We assemble small electronic and mechanical products and want to replace hand gluing at our benches. We need a desktop three-axis glue dispenser that operators can teach themselves.

1. Quantity: 300 machines a year.
2. Working strokes: 300 mm left to right, 300 mm front to back and 80 mm vertically.
3. Payload: 10 kg of work and fixture, and 5 kg of tool.
4. Speed: up to 800 mm/s on every axis.
5. Repeatability: 0.01 mm on every axis.
6. Size: at most 620 mm wide with the hand control parked on the machine, 600 mm deep and 650 mm high. Hoses and loose cables don't count in the depth.
7. Mass: at most 65 kg, so that two people can place it.
8. Power: 220 V AC, 50 or 60 Hz, at most 500 W.
9. Air: our benches supply 0.5 to 0.7 MPa through 6 mm tube. The operator must be able to set and read the glue pressure from the front.
10. Syringes: standard 30 ml barrels with a Luer lock, 25 to 26 mm outside, from several suppliers. Barrels are changed at the bench.
11. Control: paths are taught with a hand control on a cable. It must park on either side of the machine. We also need a USB type B port and a 25-pin D-sub socket for our line signals.
12. Safety: one stop button must cut motor power and glue pressure without relying on software. Releasing it must start nothing. The tool must not fall on a stop or in a power cut.
13. Environment: indoor benches, with glue dripping from the needle. Drips must not fall onto any of the machine's guides.
14. Service: the drives must be adjusted, and the motors reached, without taking the frame apart.

## Design

**What the strokes do to the frame**

The two 300 mm strokes have to fit inside 620 x 600 mm, so I start with who moves. If a bridge travels over fixed work, its drive pushes two columns of about 3.8 kg each, a beam of 2 to 3 kg, and the head with its 5 kg tool, about 11 kg: some 21 kg in all. If the bridge stands still and the work moves, the same drive pushes 10 kg of payload and about 2 kg of table and saddle. I choose the fixed bridge. Its price is depth, since a table 160 deep sweeps 460, and the brief has room for that.

The width follows from the head. A stroke of 300, a head of 90, two buffers of 15 with 2 of overrun each, and two end stops of 8 add up to an opening of 440. Columns with their covers take 35 a side, which makes the base 510 wide.

The columns are steel plates 15 thick and 85 deep. Between body and beam 227 is free. With both ends held, each column has a sideways stiffness of 12 x 210,000 x 23,900 / 227³ = 5,150 N/mm. The X drive's peak of 125 N then sways the bridge by 125 / 10,300 = 0.012 mm, and only while the head accelerates. Plates of 8 would sway 0.08 mm, eight times the repeatability asked for.

The body carries the Y rails, the Y motor and both columns, so these faces must stay true to one another. A weldment would need stress relief and then the same milling. At 300 a year a sand casting in A356 suits better: one pattern gives ribs, cable arches and service windows. It asks for 1.5 degrees of draft outside, 2 degrees in the pockets, and stock on the faces that are milled. The columns bolt to milled pads. The play of their M8 screws in 9 mm holes lets the fitter square X to Y before tightening.

**One drive, three times**

A ball screw of 10 mm lead would have to turn at 4,800 rpm for 800 mm/s, far too fast for a stepper. A 3 mm pitch belt on a 20-tooth pulley moves 60 mm a turn, so 800 rpm is enough. All three axes therefore share a closed-loop NEMA 23 stepper, a 15 mm belt, a toothed idler on two 695 bearings, and a jaw that grips eight teeth.

The motor gives 1.2 N m at stall and 0.8 running. On a pitch radius of 9.55 mm that is 125 N peak and 84 N rated. Before friction:

- Y moves about 11.9 kg: 84 / 11.9 = 7 m/s², so full speed takes 45 mm.
- X moves about 10.6 kg: 8 m/s², or 40 mm.
- Z lifts 5.9 kg, which weighs 58 N. This motor would leave 26 N, or 4.4 m/s², and reach only about 770 mm/s within the 80 mm. So the Z motor is 76 long instead of 56, under a deeper hood, and gives 1.5 N m at stall and 1 at 800 rpm: (105 - 58) / 5.9 = 8 m/s², or 40 mm.

Y runs on two 15 mm ball rails, X on two of 12 mm, and Z on one of 15 mm. The tool's 50 N acts 136 mm in front of the X blocks, a moment of 6.8 N m. The X rails are 66 apart, so each takes 103 N, shared by two blocks. The head's own weight acts closer in and adds less than that again. On Z the tool acts 68 mm in front of the blocks: 3.4 N m over their pitch of 43 is 79 N each. Y's four blocks share 117 N. That is light work for them, as makers rate such blocks at over 5 kN static.

**Reaching round the covers**

Glue drips, so the Y guides need a roof that the table can still get past. A bellows would take up length at both ends of the stroke and collect glue in its folds. I fix a cover 107 wide over a deck slot of 103, and let the saddle pass out sideways between deck and cover, then up to the table. It passes there with 1.5 above and below.

The X carriage does the same. Its two arms leave the beam through slots above and below the front cover and carry the head. The Z slider comes out at both sides of the hood and takes the tool plate. Saddle, carriage, slider and head plate are milled from 6061-T6, with shoulders for the rails or blocks.

The covers are 1.5 mm steel, laser-cut, powder-coated and, but for the flat one on the beam's top, folded. At this volume that needs no tools of its own, and a changed hole is only a changed file. The tray is 3 mm sheet, because it carries the electrics. The pendant's two shells are moulded in ABS, for the sake of their bosses, lip and hanging loop.

**Keeping the needle up**

A belt doesn't hold a slide when the power goes. A balance spring would have to suit both an empty carrier and a 5 kg tool. A power-off brake on the Z motor suits both: 1.5 N m / 9.55 mm = 157 N, against 58 N.

The stop button works without logic. It drops a relay on the mains side of the motor supply, closes the brake and cuts the air valve's coil, so that the syringe vents. The control card closes the relay again only after the start button.

The syringe sits in a countersunk seat below and a ring above. The ring's bore is 26.3, and one screw presses the barrel back.

**Leads and air**

The Z motor, encoder, brake and sensor leads run in a 10 x 16 chain of radius 38 inside the beam, where nothing snags them. They climb to it behind the right column's cover. Air goes from the rear inlet to the panel regulator, the gauge, the valve and a rear outlet, then by clear 6 mm tube over the head to the barrel. A 350 W supply at 36 V feeds the drivers, and 50 W at 24 V the rest.

**Building and reaching in**

The Y axis goes onto the body first. The bridge is built aside with its X axis, lowered onto the pads, squared and bolted. The tray comes up from below with its electrics mounted, followed by the hatch with the motor supply. The motor supply's leads are connected before the hatch is closed; most of the others are laid from above, through the body's windows. Deck, panel, table and covers follow, then the Z unit, the syringe and the pendant.

Two screws through the rear end plate pull the Y belt taut, and a key reaches the idler's screw through a slot in the cover. X and Z have jack screws under their covers. The Y motor lies behind the floor hatch.

**Against the brief**

- Quantity: the processes suit 300 a year, though two moulds for 300 pendants are the weakest case. Not costed.
- Strokes: met, 300 x 300 x 80, with 2 mm more before each buffer.
- Payload: met by drives and guides. The loaded table brings nearly 4 J to its buffer at full speed. I estimate 5.5 mm of squeeze, with 7.5 clear; to be tested.
- Speed: met on every axis. Lifting 5 kg, at rated force and before friction, Z takes 40 mm to reach full speed and 12 mm to stop, out of its 80.
- Repeatability: not shown yet. A microstep at 6,400 a turn is 0.0094 mm, but a 1,000-line encoder would count in steps of 60 / 4,000 = 0.015 mm. All three motors therefore have 5,000-line encoders, with steps of 60 / 20,000 = 0.003 mm, and drivers to suit; the belts' share must still be tested.
- Size: met. 555 wide with the pendant, 526 deep from its plug to the X motor's cap or the table at its rear end, and 577 high over the air tube. The tube's bow may rise by up to 27 more with the slide.
- Mass: met, 55 kg.
- Power: met. The two supplies give 400 W together, and both are bought as at least 81% efficient: 400 / 0.81 = 494 W.
- Air and syringes: met. The regulator covers 0.05 to 0.7 MPa, the gauge beside it on the front panel reads to 1 MPa, and barrels of 25 to 26 fit.
- Control: met. Both sockets are there, and the cradle fits either column. From the left 0.8 m of cable would reach, but the way under the base from the right takes about 1 m. The pendant's cable is therefore 1.2 m long, and its slack lies under the base.
- Safety: missed as laid out. The stop is a red mushroom-head emergency stop on a yellow ground, because a flat button is hard to find and strike in a hurry. It cuts the motor supply's mains, the brake and the valve without logic, but the charge left in that supply keeps the drivers alive for a moment. That a release starts nothing rests on the card's software. A safety relay that only the start button re-arms must feed relay, brake and valve, and cut the drivers' 36 V by a timer that lets X and Y stop and the brake close first. Its circuit must still be worked out, and room for it found on the tray. Once closed, the brake holds the tool, 157 N against 58 N. That the tool doesn't drop before then isn't shown: the brake's closing time must be set against how long the Z driver stays alive, on a stop and in a power cut.
- Drips: met for glue falling from above. The side gaps stay open to splashes; a trial with glue must show whether the deck's slot needs a raised rim, and the saddle more room above it.
- Service: met, except at the Y motor. Its hatch is underneath, so a 55 kg machine would have to be tipped to reach the Y motor. Instead, two people are to unplug it and lift it onto a service stand 300 high, which carries the four feet and leaves the hatch free between them. One stand must go with each delivery, but it has yet to be drawn.

One more weakness: the plugs of the three home sensors fit each other's sockets. A swap overloads nothing, but the first run must try each one. Among the coils a swap could do harm: in the relay's socket, the brake's plug could let the tool drop. So each coil has a plug that fits only its own socket: JST XH of 4 ways for the relay, XH of 2 for the valve and VH of 2 for the brake.

I haven't put the safety relay and its timer into the model that follows. They hold up its release, and so do the service stand and the tests of belts, buffers, brake and drips.

design.py (build123d, millimetres) builds the pieces and their assembly, and ends with product, the parts list, where each made piece names the folder of its shop programs. Its other words: bodies: what moves as one, the first standing still; joins: how the copies of a body hold; joints: a tree, each at 0 in the pose drawn; stops: copies that meet at the end of a range; couples: gears, screws, belts and cables; cables: drawn only; order: each copy with the way it comes from, and how far; show: about six seconds of the product at work; in_place: wound, tied or threaded where it sits; carries: the load of its use; yearly: how many are made in a year; spec: the ratings, loads, sizes and flows of such a product; drives: what moves each axis; tools: tool points with their payload. Part 1 of 4:

FILE: design.py
from functools import cache
from math import copysign, cos, pi, radians, sin, tan

from build123d import *


# Fasteners: ISO metric coarse
PITCH = {3: 0.5, 4: 0.7, 5: 0.8, 6: 1, 8: 1.25}
TAP_DRILL = {3: 2.5, 4: 3.3, 5: 4.2, 6: 5, 8: 6.8}
CLEARANCE = {3: 3.4, 4: 4.5, 5: 5.5, 6: 6.6, 8: 9}
COUNTERSINK = {3: 6.8, 4: 9}
LEAD_IN = 0.5
CLINCH = {3: (4.2, 6.3, 1.5), 4: (5.4, 7.9, 2)}  # self-clinching nuts: hole, body and height
SHEET, BRACKET_T, FLAG_T = 1.5, 2, 1  # each is bent on a radius of its own thickness
TRAY_T, TRAY_R = 3, 2
SEAM, CORNER_GAP = 0.3, 0.2  # between two covers, and between two flanges of one
RELIEF = 3

# Base
WIDTH, BASE_H, FOOT_H = 510, 108, 25
HALF = WIDTH / 2
STRIP_Y, REAR_Y = -210, 239
DECK_Z, FLOOR_Z = FOOT_H + BASE_H, FOOT_H + TRAY_T
TRAY_HALF = HALF - SHEET
STRIP_H = 38
TRAY_LIP_H, TRAY_LIP_YS = 22, (-178, 140)
FOOT_X, FOOT_YS = 180, (-143, 163)
FACET_Y, FACET_L, FACET_ANGLE, FACET_R = -189, 20, 35, 6
DECK_SLOT_W = 103
DECK_SCREWS = [(0, -173), (-153, 226), (153, 226)]
SIDE_SCREW_YS, SIDE_SCREW_Z = (-130, -5, 120), 39
VENT_AT, VENT_W, VENT_H, VENT_PITCH, VENTS = (60, 85), 4, 44, 10, 11
TRAY_SCREWS = [(side * x, y) for x, y in ((190, -4), (204, 205)) for side in (-1, 1)]
HATCH_XS, HATCH_YS, HATCH_LAP, HATCH_FRONT_LAP = (-37, 87), (-178, 122), 14, 6  # the floor's opening under the Y motor and the motor supply
HATCH_Z, HATCH_SCREW_XS, HATCH_SCREW_YS = FOOT_H - TRAY_T, (-25, 75), (-165, -4)

# Control panel; a place on it is x and the height along its slope
PANEL_W, PANEL_H, PANEL_TILT = 504, 61, 18
PANEL_Y, PANEL_Z = -226, 62
PANEL_SCREW_XS, PANEL_SCREW_HS = (-246.5, 0, 246.5), (5.5, 55.5)
STOP_X, START_X, GAUGE_X, REGULATOR_X = -17, 18, 68, 129
BUTTON_HOLE, GAUGE_HOLE, REGULATOR_HOLE = 16.2, 41, 30.5
POST_W, POST_BACK_Y, POST_SCREW_Y, POST_NOSE_Z = 10, -182, -190, 61
ROCKER_AT, ROCKER_HOLE = (185, 45.5), (30, 22)  # the standard cut-out of a two-pole rocker
USB_X, DSUB_X, PORT_Z = -187, -162.5, 53
DSUB_SCREWS, DSUB_PEGS_BACK = 25, 9.12  # D-sub shell size E
USB_LUGS, USB_LUGS_BACK = 12.04, 10.34  # USB type B

# Cast body
BODY_TOP_Z = DECK_Z - SHEET
BODY_HALF, BODY_YS = 217, (-186, 233)
NOSE_HALF, NOSE_STOCK, NOSE_ROOM, NOSE_NOTCH_Z = 70, 4, 3, 94  # the Y bed runs on through a notch in the rear wall
CEILING_Z, RIB_Z = 115, 101
AISLE_HALF, BELLY_HALF = 167, 60
BAYS = [(-240, -154, 204), (-132, -10, 204), (2, 150, 204), (176, 280, 194)]  # from y, to y, out to x
ARCH_YS, ARCH_Z = (40, 120), 90  # cable and air way through each side wall
WINDOW_XS, WINDOW_YS = (72, 192), [(-121, -21), (13, 139)]  # under the deck, over the electrics
TROUGH_HALF, TROUGH_Y = 52, -166
CLAMPING_HOLES = [(side * 46, y) for y in (-100, 160) for side in (-1, 1)]  # hold it down on the mill
BED_Y, BED_R, MOTOR_BED_HALF, BRACKET_BED_HALF, BRACKET_BED_Y = -164, 6, 36, 68, -150  # the machined beds
PAD_Z, PAD_STOCK, PAD_LEAD_IN = 58, 8, 1  # the column pads, each with a ledge for its column's foot
DRAFT, CORE_DRAFT, CAST_R, BAY_R = 1.5, 2, 5, 10

# Bridge
BRIDGE_Y, BRIDGE_DEPTH, BRIDGE_TOP_Z = 149, 88, 465
BRIDGE_MID_Y = BRIDGE_Y + BRIDGE_DEPTH / 2
OPENING_HALF, SHOULDER_R, BEAM_H = 220, 20, 108
BEAM_Z = BRIDGE_TOP_Z - BEAM_H / 2
COLUMN_T, COLUMN_ZS = 15, (68, 462)
COLUMN_BOLT_PITCH, COLUMN_BOLT_Z = (44, 34), 97  # the play of these bolts squares X to Y
COLUMN_SCREW_ZS = (147, 331)
COVER_FOOT_Z = DECK_Z - 3.7
CABLE_NOTCH_Y, CABLE_NOTCH_ZS = 204, (360, 396)
BEAM_BACK_S, BEAM_FRONT_S = -6, 16
BEAM_BOLT_VS, BEAM_BOLT_S, BEAM_DOWEL_V, BEAM_DOWEL_S, BEAM_DOWEL_D = (-45, -33, 33, 45), 7, 22, 5, 5
STOP_YS, STOP_T, STOP_RECESS_HALF, STOP_BOLT_Y, STOP_BOLT_PITCH = (152, 182), 13, 41, 172, 60
BEAM_SCREW_X, BEAM_SCREW_YS = 213, (156, 176)
BACK_SCREW_Y, BACK_TAB = 200, (205, 188)  # on the beam's top
CARRIAGE_SLOT_YS, CABLE_SLOT_YS = (159.5, 170), (204.5, 216.3)
CAP_XS, CAP_H, CAP_DEPTH, CAP_EAR = (128, 214), 66, 39, 14

# The drive that all three axes share. u runs from motor to idler, v across, s up from the face that the motor bears on.
MOTOR_SIDE, MOTOR_HOLES, MOTOR_PILOT, PILOT_BORE = 57, 47.14, 38.1, 38.2  # NEMA 23
MOTOR_FLANGE, MOTOR_L, ENCODER_L, SHAFT_D, SHAFT_L, SHAFT_FLAT = 5, 56, 18, 8, 21, 3.5
BRAKE_L, Z_MOTOR_MORE = 30, 20  # the brake lies between the Z motor and its encoder; that motor is longer than the others
TEETH, BELT_PITCH, BELT_W, BELT_BACK, TOOTH_H = 20, 3, 15, 1.2, 1.2  # HTD 3M
PULLEY_R, FLANGE_D, FLANGE_W = 9.2, 24, 1
WEB_S, BELT_S, SLIDE_S, NECK_S, TUNNEL_S, PLATE_S, PAD_S = 8, 10, 27, 30, 33, 38, 42
WHEEL_SS, HUB_S = (8.5, 26.5), 2
CHANNEL_HALF, TUNNEL_HALF, GROOVE_HALF = 17, 15, 13
PULLEY_HOLE, IDLER_SLOT_US = 27, (-7, 3)  # slid to the near end, the idler frees 14 of belt; 9 lift it over a flange
IDLER_BEARING, BEARING_SS, IDLER_SEAT_D = (5, 13, 4), (10, 19), 12.99  # 695ZZ, its turning outer rings in an N7 seat
OUTER_RING_DS, SHIELD_RECESS = (7.7, 10.3), 0.3  # its shields turn with the outer ring, and lie below the faces
IDLER_LIP_D, IDLER_FOOT_D, IDLER_FOOT_H, SPACER_D, SPACER_BORE = 11, 9.8, 1.2, 7.2, 5.2
SPACER_L = BEARING_SS[1] - BEARING_SS[0] - IDLER_BEARING[2]
BLOCK_T, TENSION_L, JACK_U, JACK_L, JACK_SCREW_V = 8, 16, -21, 10, 7.5
JAW_L, JAW_SCREW_U, JAW_SCREW_V, CLAMP_SCREW_U, CLAMP_SCREW_S, BELT_SQUEEZE = 25, 9.5, 2, 4, 28.8, 0.25
JAW_TEETH, GROOVE_W, GROOVE_H, JAW_STEP_S = 8, 2, TOOTH_H + 0.3, BELT_S + BELT_W + 0.5  # the squeezed rubber has room under the teeth
CLAMP_V = PULLEY_R + BELT_BACK - BELT_SQUEEZE
BUFFER_D, BUFFER_L, BUFFER_V, BUFFER_S = 12, 15, -7, 37.5  # the loaded table at full speed, 3.9 J, squeezes it by 5.5; guides, flags and forks stay clear for 7.5
OVERRUN = 2  # from each end of the working travel to its buffer
FLAG_S, FLAG_W, FLAG_HOLES, FLAG_BLADE, FLAG_L, FLAG_RELIEF = 32, 7, 8, 14.5, BUFFER_L - 0.5, 9
FORK_S, FORK_HOLES, FORK_FLANGE = 39, 19, 3.5
MGN15 = dict(w=15, h=10, pitch=40, block=(42, 32, 16), under=4, holes=(20, 25), thread=4)  # MGN15C
MGN12 = dict(w=12, h=8, pitch=25, block=(45.4, 27, 13), under=3, holes=(20, 20), thread=3.5)  # MGN12H
RAIL_BORE = 4.5
SHOULDER_H, SHOULDER_W = 2, 3
PLATE_DOWEL_D, PLATE_DOWEL_L, PLATE_DOWEL_OUT = 4, 12, 4.5  # a dowel and a diamond pin each locate the table and the slide plate, from behind
DIAMOND_PLAY, DIAMOND_LAND, DIAMOND_FLANK = 0.06, 0.2, 30  # a diamond pin's head: under its hole, its lands' share of the diameter, its flanks' angle
DIAMOND_PRESS = 0.02  # its p6 shank in an H7 hole keeps it clocked

# Y: the table
Y_TRAVEL, LONG_SPAN = 300, 372
TABLE_Y, Y_MID_Y, Y_DRIVE_Y, Y_DRIVE_Z = 35, 44, 40, 103
Y_RAIL_V, Y_RAIL_L, MGN15_BLOCK_PITCH = 31, 400, 43
SADDLE_L, SADDLE_FOOT_HALF, SADDLE_WING_S, SADDLE_POST_VS = 70, 47, 31.5, (55, 65)
TABLE, TABLE_R, TABLE_TOP_Z = (244, 160, 13), 5, 169
TABLE_GRID, TABLE_HOLES, TABLE_SCREW_PITCH, TABLE_DOWEL_Y = (40, 32), (6, 5), (120, 32), 25
Y_COVER_W, Y_COVER_TOP_Z, Y_COVER_SKIRT, Y_COVER_GAP = 107, 150, 7.5, 1.5
Y_END = Y_TRAVEL / 2 + OVERRUN + SADDLE_L / 2 + BUFFER_L
Y_FRONT, Y_REAR = Y_MID_Y - Y_END, Y_MID_Y + Y_END
Y_BRACKET_W, Y_BRACKET_FOOT_YS, Y_BRACKET_EAR_XS, Y_BRACKET_SCREW_AT = 84, (-183, -155), (49, 64), (44, -175)
END_PLATE_T, END_PLATE_Z, END_BOLT_AT = 8, 93, (62, 123.5)
Y_COVER_SCREW_X, Y_COVER_SCREW_Z = 33.5, 141
Y_TAB_HALF, Y_TAB_Z = 48, 147

# X: the head
X_TRAVEL, HEAD_X = 300, -6.5
X_DRIVE_Y, X_DRIVE_U = BRIDGE_Y + 49.5, 6
X_RAIL_V, X_RAIL_L, MGN12_BLOCK_PITCH = 33, 408, 46
HEAD_W = 90
ARM_V, ARM_T, ARM_SCREW_X, ARM_DOWEL_D, CARRIAGE_NECK_V = 63, 12, 38.5, 6, 48
X_END = X_TRAVEL / 2 + OVERRUN + HEAD_W / 2 + BUFFER_L
HOOD_Y, HOOD_BACK_Y, HOOD_ZS, HOOD_R = 77, 146, (316, 565), 14
HOOD_HALF = HEAD_W / 2 + SHEET
HOOD_SCREW_ZS, MOTOR_HOOD_SCREW_YS, MOTOR_HOOD_Y = (321, 400, 465), (153, 165), 257
CABLE_ARM_XS, CABLE_ARM_Y, CABLE_ARM_SCREWS = (-12, 39), 208, [(0, 160), (24, 160)]  # from the head's middle
CHAIN, CHAIN_ROOM, CHAIN_R, CHAIN_PITCH, CHAIN_LINKS = (22.5, 15), (16, 10.5), 38, 20, 14  # cable chain inside the beam: outside, inside, bend
CHAIN_Y, CHAIN_Z, CHAIN_FIXED_X, CHAIN_END_L, CHAIN_SCREW_AT = 221.25, 414, -10, 16, (8.5, 4)
CHAIN_REAR_Y, CHAIN_ZS = CHAIN_Y + CHAIN[0] / 2, (CHAIN_Z - CHAIN_R, CHAIN_Z + CHAIN_R)
CHAIN_ENDS_X = (CHAIN_FIXED_X, HEAD_X + CABLE_ARM_XS[0])
CHAIN_BEND_X = (sum(CHAIN_ENDS_X) - CHAIN_LINKS * CHAIN_PITCH + pi * CHAIN_R) / 2
SHELF_XS, SHELF_H, SHELF_SCREW_XS, SHELF_SCREW_Z = (-175, 50), 20, (-150, -60, 30), 381
TIE, TIE_SLOT, SHELF_TIE_X, ARM_TIE_Z = (18, 7, 3.6), (6, 2), 38, 471  # a tie's inside and width
COUPLER_AT, COUPLER_L, COUPLER_W, COUPLER_H, COUPLER_TIE_X = (2, 185), 22, 10.4, 5, -3  # the Z fork's plug, tied to the cable arm
TUBE_CLIP_AT = (-10, 190)

# Z: the slide
Z_DOWN, Z_UP, SHORT_SPAN = 53, 27, 165
Z_DRIVE_X, Z_DRIVE_Y, Z_DRIVE_Z = 15, 130, 447.5  # x from the head's middle
Z_PLATE_ZS, Z_RAIL_V, Z_RAIL_L, Z_STEP_V, Z_CLAMP_U = (317, 560), -32, 186, -14, -15
SLIDER_L, SLIDER_ARM_T, SLIDER_NECK_X = 74, 9, 42
Z_END = (Z_DOWN + Z_UP) / 2 + OVERRUN + SLIDER_L / 2 + BUFFER_L
Z_STOP_T, Z_STOP_BOLT_VS, Z_STOP_NOSE_V, Z_STOP_LEG_V, Z_STOP_LEG_S = 12, (-52, -36), 2, 19, 42
Z_STOP_ROOM = 0.5  # to each side of the hood
SLIDE_PLATE, SLIDE_PLATE_Y, SLIDE_TOP_Z = (114, 162, 8), 62, 478
NOTCH_W, NOTCH_Z, NOTCH_R = 70, 417, 5
SLIDE_SCREW_X, SLIDE_SCREW_ZS = 52.5, (473, 423)
TOOL_HOLE_X, TOOL_HOLE_PITCH, TOOL_HOLES, BAR_Z = 40, 20, 5, 349.5
BAR, BAR_R, STEM_W, STEM_Z, STEM_R = (111, 23, 6), 4, 25, 285, 10
BAR_NOTCH = (40, 4)  # behind the barrel, where the adapter's hooks swing
HOLDER_T, HOLDER_WS, HOLDER_ZS, HOLDER_HOLE_ZS = 5, (35, 25), (326, 292, 256, 248), (305, 293, 281, 269)
RING_D, RING_H, RING_BORE, RING_SCREW_X = 34, 10, 26.3, 11.5  # for barrels of 25 to 26
SEAT_D, SEAT_H, SEAT_BORE, SEAT_MOUTH, SEAT_SCREW_X = 25, 8, 14, 20, 7.5
BARREL_D, BARREL_BORE, BARREL_TOP_Z, NEEDLE_TIP_Z = 25.5, 22.6, 366, 227  # 30 ml barrel with a Luer lock
NEEDLE_Y = TABLE_Y
RING_Y = NEEDLE_Y - (RING_BORE - BARREL_D) / 2  # its screw presses the barrel back onto the seat's axis
HOLDER_Y = SLIDE_PLATE_Y - BAR[2] - HOLDER_T

# Pendant: x across, y up its length, z out of its face from the seam
PENDANT_L, PENDANT_HEAD_W, PENDANT_GRIP_W = 208, 104, 76
PENDANT_LEDGE_Y, PENDANT_LEDGE_W, PENDANT_HEAD_Y = 94, 98, 124
PENDANT_FRONT, PENDANT_BACK, PENDANT_WALL, PENDANT_R, PENDANT_EDGE = 15, 13, 2.8, 12, 5
PENDANT_LEAN, PENDANT_AT = 5, (-282.3, BRIDGE_MID_Y, 283.5)
HANDLE_W, HANDLE_H, HANDLE_BAR, MOULD_DRAFT = 60, 21, 8, 1
PENDANT_BOSSES = [(side * x, y) for x, y in ((28, 12), (42, 196)) for side in (-1, 1)]
SCREEN, SCREEN_Y, KEYPAD, KEYPAD_Y = (60, 46), 165, (62, 102, 0.5), 72
SCREEN_PINS_Y, KEYPAD_TAIL_Y = SCREEN_Y + 23, KEYPAD_Y + KEYPAD[1] / 2 - 8
PENDANT_BOARD_Z, BOARD_T = -6.5, 1.6
CRADLE_DEPTH, CRADLE_W, CRADLE_ZS, CRADLE_LIP, CRADLE_SCREW_PITCH = 39.5, 84, (346.5, 377.5), 11, 24

PSU36_AT, PSU36, PSU36_HOLES = (25, 10), (115, 215, 30), (50, 150)  # on the hatch
PSU24_AT, PSU24, PSU24_HOLES = (135, -70), (82, 99, 30), 55  # this, the drivers, the card and the relay lie under the body's windows
DRIVERS_AT, DRIVER_TURNS, DRIVER, DRIVER_HOLES = [(-163, 78), (-80, 78), (160, 78)], (0, 180, 180), (75.5, 118, 34), 112
CARD_AT, CARD, CARD_HOLES, CARD_Z = (-132, -71), (116, 104), (104, 92), 35
CARD_PLUGS = {"Y step": (-35, 45), "X step": (-15, 45), "Z step": (5, 45), "valve": (20, 45), "fan": (30, 45), "brake": (40, 45), "X home": (-52, 30), "Y home": (-52, 18), "Z home": (-52, 6), "io": (51, 16),
              "ports": (-34, -45), "stop": (-18, -45), "start": (-8, -45), "relay": (2, -45), "24 V": (37, -44)}
PH_PITCH = 2  # JST PH; each button's two wires lie in the middle ways of its plug
PORT_PLUG = (0, 28)
PORT_BOARD_XS, PORT_BOARD_DEPTH, PORT_BOARD_Z, PORT_BOARD_HOLES = (-200, -140), 34, 45, [(-195, -179), (-145, -179)]
RELAY_AT, RELAY_HOLES = (104, 50), 58
VALVE_AT, VALVE_HOLES, VALVE_PORTS = (-111, 172), 30, 18
EARTH_AT, BODY_EARTH_AT = (106, 125), (0, 105)
INLET_AT, INLET_HOLES = (120, 65), 40  # IEC 60320 C14; these places are x and z on the rear wall
FAN_AT, FAN_HOLES = (50, 63), 50
IO_AT, IO_HOLES, IO_SHELL, IO_CUT_OUT = (-45, 60), 47, (41.3, 10.7), (42.5, 12)  # D-sub shell size B, mounted from outside
AIR_IN_AT, AIR_OUT_AT, BULKHEAD_HOLE = (-152, 88), (-120, 88), 14.5
STANDOFF_HOLE = 4.2
REGULATOR_HALF, AIR_PORT_DEPTH, AIR_THREAD = 18, 44, 9.7  # G1/8
Y_LEAD_AT, X_LEAD_AT, LEAD_HOLE, Z_LEAD_U, Z_LEAD_NOTCH = (-47, 236), (173, 407), 12, -62, 20  # the ways of the forks' leads; their three-pole plugs pass

UP, DOWN, LEFT, RIGHT, FRONT, BACK = (0, 0, 1), (0, 0, -1), (-1, 0, 0), (1, 0, 0), (0, -1, 0), (0, 1, 0)
SIDES, FLIP = (-1, 1), Rot(180, 0, 0)


def facing(point, way, across=None):
    """A place whose z points along way."""
    return Plane(origin=point, z_dir=way, x_dir=across or (UP if way[0] else RIGHT)).location


def grid(du, dv, u=0, v=0):
    return [(u + i * du / 2, v + j * dv / 2) for i in SIDES for j in SIDES]


def rail_holes(kind, length):
    count = int((length - 10) // kind["pitch"]) + 1
    return [(k - (count - 1) / 2) * kind["pitch"] for k in range(count)]


def block_holes(kind, pitch, rails):
    return [hole for v in rails for side in SIDES for hole in grid(*kind["holes"], side * pitch / 2, v)]


def seat(kind):
    """The level of a rail's underside."""
    return SLIDE_S - kind["block"][2]


Y_AXIS = facing((0, Y_DRIVE_Y, Y_DRIVE_Z), UP, BACK)
X_AXIS = facing((0, X_DRIVE_Y, BEAM_Z), FRONT, LEFT)
Z_AXIS = facing((HEAD_X + Z_DRIVE_X, Z_DRIVE_Y, Z_DRIVE_Z), FRONT, DOWN)
SADDLE_U, SLIDER_U = TABLE_Y - Y_DRIVE_Y, Z_DRIVE_Z - SLIDE_TOP_Z + SLIDER_L / 2
Y_RAIL_U = Y_MID_Y - Y_DRIVE_Y
Z_RAIL_U = SLIDER_U + (Z_DOWN - Z_UP) / 2
Y_SLIDE, X_SLIDE, Z_SLIDE = Y_AXIS * Pos(SADDLE_U, 0), X_AXIS * Pos(-HEAD_X, 0), Z_AXIS * Pos(SLIDER_U, 0)
AXES = [(Y_AXIS, LONG_SPAN), (X_AXIS * Pos(X_DRIVE_U, 0), LONG_SPAN), (Z_AXIS, SHORT_SPAN)]
MOTORS = [axis * Pos(-span / 2, 0) for axis, span in AXES]
IDLERS = [axis * Pos(span / 2, 0) for axis, span in AXES]
CLAMPS = [Y_SLIDE * Pos(-Y_RAIL_U, 0), X_SLIDE * Pos(X_DRIVE_U, 0), Z_SLIDE * Pos(Z_CLAMP_U, 0)]
SLIDES = [(Y_SLIDE, SADDLE_L), (X_SLIDE, HEAD_W), (Z_SLIDE, SLIDER_L)]
HOMES = [(1, Y_RAIL_V, Y_AXIS * Pos(Y_RAIL_U + Y_END, 0)), (1, X_RAIL_V, X_AXIS * Pos(X_END, 0)), (-1, Z_RAIL_V, Z_AXIS * Pos(Z_RAIL_U - Z_END, 0))]  # end, flag's v, end wall
PANEL = Pos(0, PANEL_Y, PANEL_Z) * Rot(90 - PANEL_TILT, 0, 0)
PENDANT = Pos(PENDANT_AT) * Rot(0, PENDANT_LEAN, 0) * facing((0, 0, 0), LEFT, FRONT)
SYRINGE = Pos(HEAD_X, NEEDLE_Y, 0)
CHAIN_ENDS = [Pos(x, CHAIN_Y, z) for x, z in zip(CHAIN_ENDS_X, CHAIN_ZS)]


def on_panel(x, depth=0):
    return PANEL * Pos(x, PANEL_H / 2, -depth)


def on_rear(place, depth=0):
    return facing((place[0], REAR_Y - depth, place[1]), BACK, LEFT)


# ---------------------------------------------------------------- features that many pieces have


def slab(xs, ys, zs, mode=Mode.ADD):
    with Locations((sum(xs) / 2, sum(ys) / 2, sum(zs) / 2)):
        Box(abs(xs[1] - xs[0]), abs(ys[1] - ys[0]), abs(zs[1] - zs[0]), mode=mode)


def rod(places, d, zs, mode=Mode.ADD):
    """A cylinder between two levels of each place."""
    with Locations(*places), Locations((0, 0, sum(zs) / 2)):
        Cylinder(d / 2, abs(zs[1] - zs[0]), mode=mode)


def drilled(places, d, depth):
    rod(places, d, (-depth, 0), Mode.SUBTRACT)


def tapped(places, size, depth):
    """A blind thread, with its core hole three pitches deeper."""
    drilled(places, size, depth)
    drilled(places, TAP_DRILL[size], depth + 3 * PITCH[size])


def sunk(places, d, mouth):
    """A 90 degree countersink on a hole."""
    with Locations(*places):
        Cone(d / 2, mouth / 2, (mouth - d) / 2, align=(Align.CENTER, Align.CENTER, Align.MAX), mode=Mode.SUBTRACT)


def reamed(places, d, depth):
    drilled(places, d, depth)
    sunk(places, d, d + 2 * LEAD_IN)


def outline(corners, radii=0):
    """A polygon; radii is one for all corners, or {corner's number: radius}."""
    with BuildSketch() as sketch:
        Polygon(*corners, align=None)
        for k, r in (radii if isinstance(radii, dict) else dict.fromkeys(range(len(corners)), radii)).items():
            if r:
                fillet(sketch.vertices().sort_by_distance((*corners[k], 0))[0], r)
    return sketch.sketch


def panel(xs, ys, r=0):
    return outline([(xs[0], ys[0]), (xs[1], ys[0]), (xs[1], ys[1]), (xs[0], ys[1])], r)


def folded(line, t, r=None):
    """The section of a bent sheet. line is one of its faces, drawn with sharp corners; the metal lies on its left."""
    r, points = r or t, [Vector(p) for p in line]
    lefts = [Vector(a.Y - b.Y, b.X - a.X).normalized() for a, b in zip(points, points[1:])]
    other = [p + (a + b) * (t / (1 + a.dot(b))) for p, a, b in zip(points, lefts[:1] + lefts, lefts + lefts[-1:])]
    radii = {}
    for k, (a, b) in enumerate(zip(lefts, lefts[1:]), 1):
        radii[k], radii[2 * len(line) - 1 - k] = (r + t, r) if a.cross(b).Z > 0 else (r, r + t)
    return outline([(p.X, p.Y) for p in points + other[::-1]], radii)


def along_x(sketch, xs, mode=Mode.ADD):
    """Extrudes a sketch of (y, z)."""
    extrude(Plane.YZ.offset(xs[0]) * sketch, xs[1] - xs[0], dir=RIGHT, mode=mode)


def along_y(sketch, ys, mode=Mode.ADD):
    """Extrudes a sketch of (x, z)."""
    extrude(Plane.XZ.offset(-ys[0]) * sketch, ys[1] - ys[0], dir=BACK, mode=mode)


def along_z(sketch, zs, mode=Mode.ADD):
    extrude(Plane.XY.offset(zs[0]) * sketch, zs[1] - zs[0], dir=UP, mode=mode)


def drafted(sketch, zs, angle, r=0):
    """A block that narrows from its first level to its second, and is rounded there."""
    with BuildPart() as block:
        along_z(sketch, sorted(zs))
        sides = block.faces().filter_by(Plane.XY, reverse=True)
        draft(sides, Plane((0, 0, zs[0]), RIGHT, UP if zs[1] > zs[0] else DOWN), angle)
        if r:
            fillet(block.edges().group_by(Axis.Z)[-1 if zs[1] > zs[0] else 0], r)
    return block.part


def turned(corners, radii=0):
    """Revolves an outline of (radius, z)."""
    revolve(Plane.XZ * outline(corners, radii), Axis.Z)


def slots(places, length, width, angle=0):
    with BuildSketch() as sketch:
        with Locations(*places):
            SlotOverall(length, width, rotation=angle)
    return sketch.sketch


def hexagon(across):
    with BuildSketch() as sketch:
        RegularPolygon(across / 2, 6, major_radius=False)
    return sketch.sketch


def drive_seats(axis, span, thread, jack=True):
    """The motor's pilot and threads, the idler's slot and the jack's threads, from the back of an axis' plate."""
    motor, idler, (near, far) = axis * Pos(-span / 2, 0), axis * Pos(span / 2, 0), IDLER_SLOT_US
    reamed([motor * facing((0, 0, 0), DOWN)], PILOT_BORE, HUB_S)
    rod([motor], PULLEY_HOLE, (0, BEAM_FRONT_S), Mode.SUBTRACT)
    tapped([motor * facing((u, v, 0), DOWN) for u, v in grid(MOTOR_HOLES, MOTOR_HOLES)], 4, thread)
    extrude(idler * slots([((near + far) / 2, 0)], far - near + CLEARANCE[5], CLEARANCE[5]), WEB_S, both=True, mode=Mode.SUBTRACT)
    if jack:
        drilled([idler * Pos(JACK_U, side * JACK_SCREW_V, WEB_S) for side in SIDES], 3, WEB_S)


def block_shoulder(length, kind, rail_v, top):
    """The edge on a moving plate that the blocks of its datum rail lie against."""
    v = rail_v + copysign(kind["block"][1] / 2, rail_v)
    slab((-length / 2, length / 2), (v, v + copysign(SHOULDER_W, v)), (SLIDE_S - SHOULDER_H, top))


def slide_seats(length, holes, clamp_u, home):
    """A moving plate's tunnel for the belt, and its holes for blocks, jaw, buffers and flag."""
    end, flag_v, _ = home
    slab((-length / 2, length / 2), (-TUNNEL_HALF, TUNNEL_HALF), (SLIDE_S, TUNNEL_S), Mode.SUBTRACT)
    drilled([(u, v, PLATE_S) for u, v in holes], CLEARANCE[3], PLATE_S - SLIDE_S)
    drilled([(clamp_u + side * JAW_SCREW_U, JAW_SCREW_V, PAD_S) for side in SIDES], CLEARANCE[3], PAD_S - TUNNEL_S)
    tapped([facing((side * length / 2, BUFFER_V, BUFFER_S), (side, 0, 0)) for side in SIDES], 3, 7)
    tapped([facing((end * length / 2, flag_v + side * FLAG_HOLES / 2, FLAG_S), (end, 0, 0)) for side in SIDES], 3, 6)


def flag_place(k):
    (slide, length), (end, flag_v, _) = SLIDES[k], HOMES[k]
    return slide * facing((end * length / 2, flag_v, FLAG_S), (end, 0, 0), BACK)


def fork_place(k):
    end, flag_v, wall = HOMES[k]
    return wall * facing((0, flag_v - FLAG_BLADE, FORK_S), (-end, 0, 0), (0, -end, 0))


def fork_holes(k):
    return [fork_place(k) * Pos(side * FORK_HOLES / 2, 0) for side in SIDES]


def flag_relief(k):
    """The hole in an end wall that the flag's blade enters while the buffer gives."""
    return fork_place(k) * Pos(0, FLAG_S - FORK_S)


def chain_screws(k):
    """On the floor of the chain's fixed (0) or moving (1) end."""
    return [CHAIN_ENDS[k] * Pos(CHAIN_SCREW_AT[0], side * CHAIN_SCREW_AT[1], -CHAIN_ROOM[1] / 2) for side in SIDES]


# ---------------------------------------------------------------- base

BODY_HOME, TRAY_HOME = Pos(0, 0, FLOOR_Z), Pos(0, 0, FOOT_H)
PARTING_Z = Y_DRIVE_Z + seat(MGN15) + SHOULDER_H
RAIL_BED = (-Y_RAIL_V - MGN15["w"] / 2 - 1, Y_RAIL_V + MGN15["w"] / 2)  # the right rail lies against its shoulder


def column_bolts(x, way):
    return [facing((x, y, z), way) for y, z in grid(*COLUMN_BOLT_PITCH, BRIDGE_MID_Y, COLUMN_BOLT_Z)]


def end_bolts(y):
    return [facing((side * END_BOLT_AT[0], y, END_BOLT_AT[1]), BACK) for side in SIDES]


Y_BRACKET_SCREWS = [(side * Y_BRACKET_SCREW_AT[0], Y_BRACKET_SCREW_AT[1]) for side in SIDES]


def hollow(xs, ys, mouth, floor):
    """The sand that forms a pocket."""
    return drafted(panel(sorted(xs), ys, BAY_R), (mouth, floor), CORE_DRAFT, CAST_R)


@cache
def make_casting(stock=0):
    """The body before it is machined, with stock on its top, feet, nose and column pads; parted at the floor of its trough."""
    top, parting = BODY_TOP_Z - FLOOR_Z, PARTING_Z - FLOOR_Z
    with BuildPart() as casting:
        for half, ys, low in ((BODY_HALF, BODY_YS, -stock), (OPENING_HALF + PAD_STOCK, (BRIDGE_Y, BODY_YS[1]), PAD_Z - FLOOR_Z), (NOSE_HALF, (BRIDGE_Y, Y_REAR + NOSE_STOCK), PAD_Z - FLOOR_Z)):
            for end in (top + stock, low):
                add(drafted(panel((-half, half), ys, CAST_R), (parting, end), DRAFT))
        mouth = -CAST_R
        add(hollow((-AISLE_HALF, AISLE_HALF), (BAYS[0][0], BAYS[-1][1]), mouth, RIB_Z - FLOOR_Z), mode=Mode.SUBTRACT)
        add(hollow((-HALF, HALF), ARCH_YS, mouth, ARCH_Z - FLOOR_Z), mode=Mode.SUBTRACT)
        for y0, y1, x in BAYS:
            for side in SIDES:
                add(hollow((side * BELLY_HALF, side * x), (y0, y1), mouth, CEILING_Z - FLOOR_Z), mode=Mode.SUBTRACT)
        for ys in WINDOW_YS:
            for side in SIDES:
                for end in (top + CAST_R, CEILING_Z - FLOOR_Z - 1):
                    add(drafted(panel(sorted(side * x for x in WINDOW_XS), ys, BAY_R), (parting, end), -CORE_DRAFT), mode=Mode.SUBTRACT)
        add(hollow((-TROUGH_HALF - 2, TROUGH_HALF + 2), (TROUGH_Y - 1, BAYS[-1][1]), top + CAST_R, parting), mode=Mode.SUBTRACT)
    return casting.part


@cache
def make_body():
    """Cast body"""
    top, home = BODY_TOP_Z - FLOOR_Z, BODY_HOME.inverse()
    back = Y_DRIVE_Z - FLOOR_Z
    with BuildPart() as body:
        add(make_casting())
        for side in SIDES:  # column pads
            pad = [(OPENING_HALF, COLUMN_ZS[0] - FLOOR_Z), (HALF, COLUMN_ZS[0] - FLOOR_Z), (HALF, top), (OPENING_HALF - PAD_LEAD_IN, top), (OPENING_HALF, top - PAD_LEAD_IN)]
            along_y(outline([(side * x, z) for x, z in pad]), (0, REAR_Y), Mode.SUBTRACT)
        slab((-HALF, HALF), (Y_REAR, HALF), (0, top), Mode.SUBTRACT)
        slab((-MOTOR_BED_HALF, MOTOR_BED_HALF), (STRIP_Y, HALF), (0, back), Mode.SUBTRACT)
        along_z(panel((-BRACKET_BED_HALF, BRACKET_BED_HALF), (STRIP_Y, BRACKET_BED_Y), BED_R), (top - TRAY_T, top), Mode.SUBTRACT)
        along_z(panel(RAIL_BED, (BED_Y, HALF), BED_R), (back + seat(MGN15), top), Mode.SUBTRACT)
        along_z(panel((-CHANNEL_HALF, CHANNEL_HALF), (BED_Y, HALF), BED_R), (back + WEB_S, top), Mode.SUBTRACT)
        drive_seats(home * Y_AXIS, LONG_SPAN, 12, jack=False)
        drilled([home * Y_AXIS * Pos(Y_RAIL_U + u, side * Y_RAIL_V, seat(MGN15)) for u in rail_holes(MGN15, Y_RAIL_L) for side in SIDES], 3, seat(MGN15))
        drilled([(*BODY_EARTH_AT, back + WEB_S)], 4, WEB_S)
        rod(CLAMPING_HOLES, CLEARANCE[6], (RIB_Z - FLOOR_Z, top), Mode.SUBTRACT)
        rod([Y_LEAD_AT], LEAD_HOLE, (RIB_Z - FLOOR_Z, top), Mode.SUBTRACT)
        tapped([(x, y, top - TRAY_T) for x, y in DECK_SCREWS[:1] + Y_BRACKET_SCREWS], 4, 11)
        tapped([home * p for p in end_bolts(Y_REAR)], 5, 14)
        drilled([(x, y, top) for x, y in DECK_SCREWS[1:]], 4, BODY_TOP_Z - CEILING_Z)
        tapped([facing((side * FOOT_X, y, 0), DOWN) for side in SIDES for y in FOOT_YS], 6, 15)
        tapped([facing((x, y, 0), DOWN) for x, y in TRAY_SCREWS], 5, 12)
        for side in SIDES:
            tapped([home * p for p in column_bolts(side * OPENING_HALF, (side, 0, 0))], 8, 18)
    return body.part


PSU36_SCREWS = grid(*PSU36_HOLES, *PSU36_AT)
PSU24_SCREWS = [(PSU24_AT[0], PSU24_AT[1] + side * PSU24_HOLES / 2) for side in SIDES]
DRIVER_SCREWS = [(x, y + side * DRIVER_HOLES / 2) for x, y in DRIVERS_AT for side in SIDES]
RELAY_SCREWS = [(RELAY_AT[0], RELAY_AT[1] + side * RELAY_HOLES / 2) for side in SIDES]
VALVE_SCREWS = [(VALVE_AT[0], VALVE_AT[1] + side * VALVE_HOLES / 2) for side in SIDES]
CARD_SCREWS = grid(*CARD_HOLES, *CARD_AT)
INLET_SCREWS = [(INLET_AT[0] + side * INLET_HOLES / 2, INLET_AT[1]) for side in SIDES]
IO_SCREWS = [(IO_AT[0] + side * IO_HOLES / 2, IO_AT[1]) for side in SIDES]
FAN_SCREWS = grid(FAN_HOLES, FAN_HOLES, *FAN_AT)
HATCH_SCREWS = [(x + side * HATCH_LAP / 2, y) for x, side in zip(HATCH_XS, SIDES) for y in HATCH_SCREW_YS] + [(x, HATCH_YS[1] + HATCH_LAP / 2) for x in HATCH_SCREW_XS]


@cache
def make_tray():
    """Floor, front strip and rear wall in one; it carries the electrics and the air."""
    home, lip = TRAY_HOME.inverse(), TRAY_HALF - TRAY_T - TRAY_R
    rear, front = (REAR_Y - TRAY_T, REAR_Y), (STRIP_Y, STRIP_Y + TRAY_T)
    with BuildPart() as tray:
        along_x(folded([(STRIP_Y, STRIP_H), (STRIP_Y, 0), (REAR_Y, 0), (REAR_Y, BODY_TOP_Z - FOOT_H)], TRAY_T, TRAY_R), (-TRAY_HALF, TRAY_HALF))
        along_y(panel((-NOSE_HALF - NOSE_ROOM, NOSE_HALF + NOSE_ROOM), (NOSE_NOTCH_Z - FOOT_H, 2 * BASE_H), TRAY_T), rear, Mode.SUBTRACT)
        for side in SIDES:
            slab((side * (OPENING_HALF - 1), side * TRAY_HALF), rear, (COVER_FOOT_Z - 0.5 - FOOT_H, BASE_H), Mode.SUBTRACT)
            slab((side * lip, side * TRAY_HALF), TRAY_LIP_YS, (0, TRAY_T), Mode.SUBTRACT)
            for y, way in zip(TRAY_LIP_YS, SIDES):
                slab((side * (lip - RELIEF), side * TRAY_HALF), (y, y + way * RELIEF), (0, TRAY_T), Mode.SUBTRACT)
        along_y(folded([(-TRAY_HALF, TRAY_LIP_H), (-TRAY_HALF, 0), (TRAY_HALF, 0), (TRAY_HALF, TRAY_LIP_H)], TRAY_T, TRAY_R), TRAY_LIP_YS)
        along_z(panel(HATCH_XS, HATCH_YS, TRAY_T), (0, TRAY_T), Mode.SUBTRACT)
        drilled([home * facing((side * TRAY_HALF, y, SIDE_SCREW_Z), (side, 0, 0)) for side in SIDES for y in SIDE_SCREW_YS], CLINCH[4][0], TRAY_T)
        for d, places in (
            (CLEARANCE[6], [(side * FOOT_X, y) for side in SIDES for y in FOOT_YS]),
            (CLEARANCE[5], TRAY_SCREWS + [(x, POST_SCREW_Y) for x in PANEL_SCREW_XS]),
            (CLEARANCE[4], [EARTH_AT]),
            (4, HATCH_SCREWS),
            (CLEARANCE[3], PSU24_SCREWS),
            (STANDOFF_HOLE, CARD_SCREWS + PORT_BOARD_HOLES),
            (3, DRIVER_SCREWS + RELAY_SCREWS + VALVE_SCREWS),
        ):
            drilled([(x, y, TRAY_T) for x, y in places], d, TRAY_T)
        for (x, z), (w, h), ys in ((ROCKER_AT, ROCKER_HOLE, front), ((USB_X, PORT_Z - 0.5), (13, 12), front), ((DSUB_X, PORT_Z), (32, 13), front), (INLET_AT, (29, 33), rear), (IO_AT, IO_CUT_OUT, rear)):
            along_y(panel((x - w / 2, x + w / 2), (z - h / 2 - FOOT_H, z + h / 2 - FOOT_H)), ys, Mode.SUBTRACT)
        along_y(slots([(IO_AT[0], IO_AT[1] - FOOT_H)], IO_HOLES + CLEARANCE[3], CLEARANCE[3]), rear, Mode.SUBTRACT)
        for x in PANEL_SCREW_XS:  # the posts reach over the strip
            slab((x - POST_W / 2 - 2, x + POST_W / 2 + 2), front, (POST_NOSE_Z - 1 - FOOT_H, STRIP_H), Mode.SUBTRACT)
        for k, length in enumerate((22, 40, 50, 54, 54, 50, 40, 22)):  # fan grille
            along_y(slots([(FAN_AT[0], FAN_AT[1] - FOOT_H + (k - 3.5) * 7)], length, 4), rear, Mode.SUBTRACT)
        for d, places in ((CLEARANCE[3], INLET_SCREWS), (CLEARANCE[4], FAN_SCREWS), (BULKHEAD_HOLE, [AIR_IN_AT, AIR_OUT_AT])):
            drilled([home * on_rear(p) for p in places], d, TRAY_T)
    return tray.part


@cache
def make_hatch():
    """It carries the motor supply; with it off, the Y motor, its screws and its plugs lie open"""
    with BuildPart() as hatch:
        along_z(panel((HATCH_XS[0] - HATCH_LAP, HATCH_XS[1] + HATCH_LAP), (HATCH_YS[0] - HATCH_FRONT_LAP, HATCH_YS[1] + HATCH_LAP), 5), (0, TRAY_T))
        drilled([(x, y, TRAY_T) for x, y in HATCH_SCREWS + PSU36_SCREWS], CLEARANCE[4], TRAY_T)
    return hatch.part


def panel_point(height, depth=0):
    """y and z of a place on or behind the control panel."""
    point = (PANEL * Pos(0, height, -depth)).position
    return point.Y, point.Z


@cache
def make_deck():
    """Top and both sides of the base, with the facet over the control panel; it slides off forward, under the table."""
    home, flat, facet = TRAY_HOME.inverse(), HALF - 2 * SHEET, radians(FACET_ANGLE)
    tip = (FACET_Y - FACET_L * cos(facet), BASE_H - FACET_L * sin(facet))
    bend_y, ear, notch_y = FACET_Y + 3, BASE_H - 2 * SHEET, BRIDGE_Y - 0.5
    (low_y, low_z), (high_y, high_z) = panel_point(0), panel_point(PANEL_H + 1)
    cheek = [(STRIP_Y, 0), (REAR_Y, 0), (REAR_Y, ear - 1), (notch_y, ear - 1), (notch_y, ear), (bend_y, ear), (bend_y, ear - SHEET), (bend_y - SHEET, ear - SHEET), (bend_y - SHEET, ear),
             (FACET_Y - 2 * SHEET / tan(facet), ear), (high_y, high_z - FOOT_H), (low_y, low_z - FOOT_H), (STRIP_Y, low_z - FOOT_H)]
    with BuildPart() as deck:
        along_y(folded([(HALF, ear - 1), (HALF, BASE_H), (-HALF, BASE_H), (-HALF, ear - 1)], SHEET), (bend_y, notch_y))
        along_x(folded([(REAR_Y, BASE_H), (FACET_Y, BASE_H), tip], SHEET, FACET_R), (-flat, flat))
        for side in SIDES:
            along_x(outline(cheek, {0: 1, 11: 1}), sorted((side * HALF, side * (HALF - SHEET))))
            along_x(slots([(VENT_AT[0] + (k - (VENTS - 1) / 2) * VENT_PITCH, VENT_AT[1] - FOOT_H - 5) for k in range(VENTS)], VENT_H, VENT_W, 90), sorted((side * HALF, side * flat)), Mode.SUBTRACT)
            slab((side * (OPENING_HALF - 0.5), side * HALF), (notch_y, REAR_Y), (ear, BASE_H), Mode.SUBTRACT)
            drilled([home * facing((side * HALF, y, SIDE_SCREW_Z), (side, 0, 0)) for y in SIDE_SCREW_YS], CLEARANCE[4], SHEET)
        along_z(panel((-DECK_SLOT_W / 2, DECK_SLOT_W / 2), (Y_FRONT - TRAY_T - TRAY_R, HALF), 2), (ear, BASE_H), Mode.SUBTRACT)
        drilled([(x, y, BASE_H) for x, y in DECK_SCREWS], CLEARANCE[4], SHEET)
    return deck.part


@cache
def make_control_panel():
    tilt, lip = radians(PANEL_TILT), 15
    with BuildPart() as plate:
        along_x(folded([(-0.6 + lip * sin(tilt), -lip * cos(tilt)), (-0.6, 0), (PANEL_H, 0)][::-1], SHEET, 1), (-PANEL_W / 2, PANEL_W / 2))
        for x in PANEL_SCREW_XS:  # room for the posts
            add(Pos(x, 0.9) * Rot(PANEL_TILT, 0, 0) * Pos(0, 0, -4.2) * Box(POST_W + 2, 8, lip, align=(Align.CENTER, Align.CENTER, Align.MAX), mode=Mode.PRIVATE), mode=Mode.SUBTRACT)
        for x, d in ((STOP_X, BUTTON_HOLE), (START_X, BUTTON_HOLE), (GAUGE_X, GAUGE_HOLE), (REGULATOR_X, REGULATOR_HOLE)):
            drilled([(x, PANEL_H / 2, 0)], d, SHEET)
        drilled([(x, h, 0) for x in PANEL_SCREW_XS for h in PANEL_SCREW_HS], CLEARANCE[4], SHEET)
    return plate.part


POST_HOME = Pos(0, POST_SCREW_Y, FLOOR_Z)


@cache
def make_panel_post():
    """Stands behind the front strip and takes two screws of the control panel"""
    face = STRIP_Y + TRAY_T + 3
    (low_y, low_z), (high_y, high_z) = panel_point(1.8, SHEET), panel_point(PANEL_H - 0.5, SHEET)
    corners = [(face, FLOOR_Z), (POST_BACK_Y, FLOOR_Z), (POST_BACK_Y, FLOOR_Z + 18), (-192, 75), (-192, high_z - 4), (high_y, high_z), (low_y, low_z), (low_y + 2.5, low_z), (low_y + 4, POST_NOSE_Z), (face, POST_NOSE_Z)]
    with BuildPart() as post:
        along_x(outline([(y - POST_SCREW_Y, z - FLOOR_Z) for y, z in corners], {3: 20, 7: 3.2, 9: 4.5}), (-POST_W / 2, POST_W / 2))
        tapped([facing((0, 0, 0), DOWN)], 5, 12)
        tapped([POST_HOME.inverse() * PANEL * Pos(0, h, -SHEET) for h in PANEL_SCREW_HS], 4, 7.5)
    return post.part


Y_BRACKET_HOME = Pos(0, Y_FRONT, BODY_TOP_Z - TRAY_T)
END_PLATE_HOME = Pos(0, Y_REAR, Y_DRIVE_Z)
Y_COVER_HOME = Pos(0, TABLE_Y, DECK_Z)
Y_COVER_YS = (Y_FRONT - TRAY_T - SHEET, Y_REAR + END_PLATE_T + SHEET)


def y_cover_screws(y, way):
    return [facing((side * Y_COVER_SCREW_X, y, Y_COVER_SCREW_Z), way) for side in SIDES]


def pull_screws(y):
    return [facing((side * JACK_SCREW_V, y, Y_DRIVE_Z - BLOCK_T / 2), BACK) for side in SIDES]


@cache
def make_y_bracket():
    """The front end stop of the table, which also holds the Y cover; its ears lie on the trough's walls"""
    home, half, (inner, outer) = Y_BRACKET_HOME.inverse(), Y_BRACKET_W / 2, Y_BRACKET_EAR_XS
    (front, back), notch = (y - Y_FRONT for y in Y_BRACKET_FOOT_YS), -TRAY_T - TRAY_R - RELIEF
    with BuildPart() as bracket:
        along_x(folded([(front, 0), (0, 0), (0, Y_TAB_Z - BODY_TOP_Z + TRAY_T)], TRAY_T, TRAY_R), (-half, half))
        for side in SIDES:
            along_z(outline([(side * x, y) for x, y in ((half, front), (outer, front), (outer, back), (inner, back), (inner, notch), (half, notch))], {1: 2, 2: 2, 3: 2}), (0, TRAY_T))
        drilled([home * Pos(*DECK_SCREWS[0], BODY_TOP_Z)], CLEARANCE[4], TRAY_T)
        with Locations(*[home * Pos(x, y, BODY_TOP_Z) for x, y in Y_BRACKET_SCREWS]):
            CounterSinkHole(CLEARANCE[4] / 2, COUNTERSINK[4] / 2, counter_sink_angle=90)
        drilled([home * p for p in y_cover_screws(Y_FRONT, BACK)], CLINCH[4][0], TRAY_T)
    return bracket.part

@cache
def make_end_plate():
    """The table's rear stop, on the body's machined nose. It carries the Y fork, and two screws through it pull the Y belt taut from outside"""
    home, outside = END_PLATE_HOME.inverse(), Y_REAR + END_PLATE_T
    half = [(x, z - Y_DRIVE_Z) for x, z in ((NOSE_HALF, END_PLATE_Z), (NOSE_HALF, BODY_TOP_Z), (Y_TAB_HALF, BODY_TOP_Z), (Y_TAB_HALF, Y_TAB_Z))]
    with BuildPart() as plate:
        along_y(outline(half + [(-x, z) for x, z in reversed(half)], 2), (0, END_PLATE_T))
        for d, places in ((CLEARANCE[5], end_bolts(outside)), (CLEARANCE[4], pull_screws(outside)), (4, y_cover_screws(outside, BACK)), (3, fork_holes(0)), (FLAG_RELIEF, [flag_relief(0)])):
            drilled([home * p for p in places], d, END_PLATE_T)
    return plate.part


@cache
def make_y_cover():
    home, top, half = Y_COVER_HOME.inverse(), Y_COVER_TOP_Z - DECK_Z, Y_COVER_W / 2
    front, rear = (y - TABLE_Y for y in Y_COVER_YS)
    with BuildPart() as cover:
        along_x(folded([(rear, Y_COVER_GAP), (rear, top), (front, top), (front, Y_COVER_GAP)], SHEET), (-half + 2 * SHEET, half - 2 * SHEET))
        along_y(folded([(half, top - Y_COVER_SKIRT), (half, top), (-half, top), (-half, top - Y_COVER_SKIRT)], SHEET), (front + 2 * SHEET, rear - 2 * SHEET))
        for y in (front, rear - SHEET):
            slab((-half, half), (y, y + SHEET), (Y_COVER_GAP, top - 2 * SHEET - 0.5))
        drilled([home * p for p in y_cover_screws(Y_COVER_YS[0], FRONT) + y_cover_screws(Y_COVER_YS[1], BACK)], CLEARANCE[4], SHEET)
        along_z(slots([(0, IDLERS[0].position.Y + sum(IDLER_SLOT_US) / 2 - TABLE_Y)], 16, 6, 90), (0, top), Mode.SUBTRACT)  # a key reaches the idler's screw
    return cover.part


Y_BLOCK_HOLES = block_holes(MGN15, MGN15_BLOCK_PITCH, (-Y_RAIL_V, Y_RAIL_V))
TABLE_SCREWS = grid(*TABLE_SCREW_PITCH)
TABLE_DOWELS = [(side * TABLE_SCREW_PITCH[0] / 2, side * TABLE_DOWEL_Y) for side in SIDES]


@cache
def make_saddle():
    """Rises through the deck and reaches round the Y cover to the table."""
    top, (inner, outer) = TABLE_TOP_Z - TABLE[2] - Y_DRIVE_Z, SADDLE_POST_VS
    half = [(SADDLE_FOOT_HALF, SLIDE_S), (SADDLE_FOOT_HALF, SADDLE_WING_S), (outer, SADDLE_WING_S), (outer, top), (inner, top), (inner, PLATE_S), (TUNNEL_HALF, PLATE_S), (TUNNEL_HALF, PAD_S)]
    with BuildPart() as saddle:
        along_x(outline(half + [(-v, s) for v, s in reversed(half)]), (-SADDLE_L / 2, SADDLE_L / 2))
        block_shoulder(SADDLE_L, MGN15, -Y_RAIL_V, SADDLE_WING_S)
        slide_seats(SADDLE_L, Y_BLOCK_HOLES, -Y_RAIL_U, HOMES[0])
        tapped([(y, x, top) for x, y in TABLE_SCREWS], 5, 11)
        reamed([(y, -x, top) for x, y in TABLE_DOWELS], PLATE_DOWEL_D, PLATE_DOWEL_L - PLATE_DOWEL_OUT)
    return saddle.part


@cache
def make_table():
    with BuildPart() as table:
        with BuildSketch():
            RectangleRounded(*TABLE[:2], TABLE_R)
        extrude(amount=TABLE[2])
        with Locations((0, 0, TABLE[2])):
            with GridLocations(*TABLE_GRID, *TABLE_HOLES):
                Hole(4 / 2)
            with Locations(*TABLE_SCREWS):
                CounterBoreHole(CLEARANCE[5] / 2, 10 / 2, 5.5)
        reamed([facing((x, y, 0), DOWN) for x, y in TABLE_DOWELS], PLATE_DOWEL_D, PLATE_DOWEL_OUT + 1)
    return table.part


# ---------------------------------------------------------------- bridge

COLUMN_HOME = Pos(0, BRIDGE_MID_Y, COLUMN_ZS[0])
BEAM_BOLTS = [(X_DRIVE_Y - BEAM_BOLT_S, BEAM_Z + v) for v in BEAM_BOLT_VS]
BEAM_DOWELS = [(X_DRIVE_Y - BEAM_DOWEL_S, BEAM_Z + side * BEAM_DOWEL_V) for side in SIDES]
STOP_BOLTS = [(STOP_BOLT_Y, BEAM_Z + side * STOP_BOLT_PITCH / 2) for side in SIDES]
COLUMN_SCREW_X = OPENING_HALF + COLUMN_T / 2


@cache
def make_column(stock=0):
    """One piece serves both sides. Its blank has stock on the foot, which is milled to its distance from the dowels."""
    home, half, t = COLUMN_HOME.inverse(), BRIDGE_DEPTH / 2 - SHEET, COLUMN_T / 2
    with BuildPart() as column:
        along_x(panel((-half, half), (-stock, COLUMN_ZS[1] - COLUMN_ZS[0])), (-t, t))
        drilled([home * p for p in column_bolts(t, RIGHT)], CLEARANCE[8], COLUMN_T)
        drilled([home * facing((t, y, z), RIGHT) for y, z in BEAM_BOLTS], CLEARANCE[6], COLUMN_T)
        drilled([home * facing((t, y, z), RIGHT) for y, z in STOP_BOLTS], CLEARANCE[5], COLUMN_T)
        drilled([home * facing((t, *X_LEAD_AT), RIGHT)], LEAD_HOLE, COLUMN_T)
        for side in SIDES:
            reamed([home * facing((side * t, y, z), (side, 0, 0)) for y, z in BEAM_DOWELS], BEAM_DOWEL_D, COLUMN_T)
            tapped([facing((0, side * half, z - COLUMN_ZS[0]), (0, side, 0)) for z in COLUMN_SCREW_ZS], 4, 8)
        along_x(panel((CABLE_NOTCH_Y - BRIDGE_MID_Y, BRIDGE_DEPTH), [z - COLUMN_ZS[0] for z in CABLE_NOTCH_ZS], 5), (-t, t), Mode.SUBTRACT)  # the harness is laid in from behind
    return column.part


CRADLE_Z = sum(CRADLE_ZS) / 2
CRADLE_HOME = Pos(-HALF, BRIDGE_MID_Y, CRADLE_Z)


@cache
def make_column_cover():
    """The outer wall is rolled over into the shoulder; the duct for the cables lies behind it."""
    half, reach, top = BRIDGE_DEPTH / 2, HALF - OPENING_HALF, BRIDGE_TOP_Z - COVER_FOOT_Z
    fold_top, spring = top - SHOULDER_R - 4, top - SHOULDER_R
    with BuildPart() as cover:
        along_z(folded([(-reach, -half), (0, -half), (0, half), (-reach, half)], SHEET), (0, fold_top))
        for start, inset in ((fold_top, 2 * SHEET), (fold_top + SHEET, SHEET + CORNER_GAP)):
            along_y(folded([(0, start), (0, top), (-reach, top)], SHEET, SHOULDER_R - SHEET), (inset - half, half - inset))
        for side in SIDES:
            ys = sorted((side * half, side * (half - SHEET)))
            along_y(panel((-reach, -2 * SHEET), (fold_top, spring)), ys)
            along_y(outline([(-reach, fold_top + SHEET), (0, fold_top + SHEET), (0, top), (-reach, top)], {2: SHOULDER_R}) & panel((-reach, -SHEET), (0, top)), ys)
            drilled([facing((COLUMN_SCREW_X - HALF, side * half, z - COVER_FOOT_Z), (0, side, 0)) for z in COLUMN_SCREW_ZS], CLEARANCE[4], SHEET)
            drilled([facing((0, side * CRADLE_SCREW_PITCH / 2, CRADLE_Z - COVER_FOOT_Z), RIGHT)], CLINCH[3][0], SHEET)  # the pendant cradle fits either column
    return cover.part


X_BLOCK_HOLES = block_holes(MGN12, MGN12_BLOCK_PITCH, (-X_RAIL_V, X_RAIL_V))
BACK_SCREWS = [Pos(side * BEAM_SCREW_X, BACK_SCREW_Y, BRIDGE_TOP_Z - SHEET) for side in SIDES]
SHELF_HOME = Pos(0, X_DRIVE_Y - BEAM_BACK_S, CHAIN_ZS[0] - CHAIN[1] / 2)
SHELF_SCREWS = [facing((x, SHELF_HOME.position.Y, SHELF_SCREW_Z), BACK) for x in SHELF_SCREW_XS]


@cache
def make_beam():
    """Rails and belt in front, motor and tensioner behind"""
    us, half, home = (-OPENING_HALF, OPENING_HALF), BEAM_H / 2 - SHEET, X_AXIS.inverse()
    motor, pocket = X_DRIVE_U - LONG_SPAN / 2, MOTOR_SIDE / 2 + 2.5
    with BuildPart() as beam:
        along_x(panel((-half, half), (BEAM_BACK_S, BEAM_FRONT_S)), us)
        slab(us, (-CHANNEL_HALF, CHANNEL_HALF), (WEB_S, BEAM_FRONT_S), Mode.SUBTRACT)
        for v, play in ((X_RAIL_V, 0), (-X_RAIL_V, 0.5)):  # the lower rail lies against its shoulder
            slab(us, (v - MGN12["w"] / 2 - 1, v + MGN12["w"] / 2 + play), (seat(MGN12), BEAM_FRONT_S), Mode.SUBTRACT)
        along_z(panel((motor, HALF), (-GROOVE_HALF, GROOVE_HALF)), (BEAM_BACK_S, 0), Mode.SUBTRACT)
        along_z(panel((motor - pocket, motor + pocket), (-pocket, pocket), 6.5), (BEAM_BACK_S, 0), Mode.SUBTRACT)
        drive_seats(Pos(X_DRIVE_U, 0), LONG_SPAN, 9)
        tapped([(u, side * X_RAIL_V, seat(MGN12)) for u in rail_holes(MGN12, X_RAIL_L) for side in SIDES], 3, 8)
        tapped([home * p for p in BACK_SCREWS], 4, 8.5)
        tapped([home * p for p in SHELF_SCREWS], 3, 7)
        for side in SIDES:
            tapped([home * facing((side * OPENING_HALF, y, z), (side, 0, 0)) for y, z in BEAM_BOLTS], 6, 18)
            reamed([home * facing((side * OPENING_HALF, y, z), (side, 0, 0)) for y, z in BEAM_DOWELS], BEAM_DOWEL_D, 12)
    return beam.part


@cache
def make_chain_shelf():
    """On the beam's back; it bears the chain's lower run, and the leads are tied to it where they go in"""
    home, edge = SHELF_HOME.inverse(), CHAIN_REAR_Y - SHELF_HOME.position.Y
    with BuildPart() as shelf:
        along_x(folded([(0, SHELF_H), (0, -BRACKET_T), (edge, -BRACKET_T)], BRACKET_T), SHELF_XS)
        rod([home * p for p in SHELF_SCREWS], CLEARANCE[3], (0, BRACKET_T), Mode.SUBTRACT)
        drilled([home * p for p in chain_screws(0)], 3, CHAIN[1])
        along_z(slots([(SHELF_TIE_X, edge - TIE[0] - TIE_SLOT[1] / 2)], *TIE_SLOT), (-BRACKET_T, 0), Mode.SUBTRACT)
    return shelf.part


X_STOP_HOME = Pos(0, STOP_BOLT_Y, BEAM_Z)
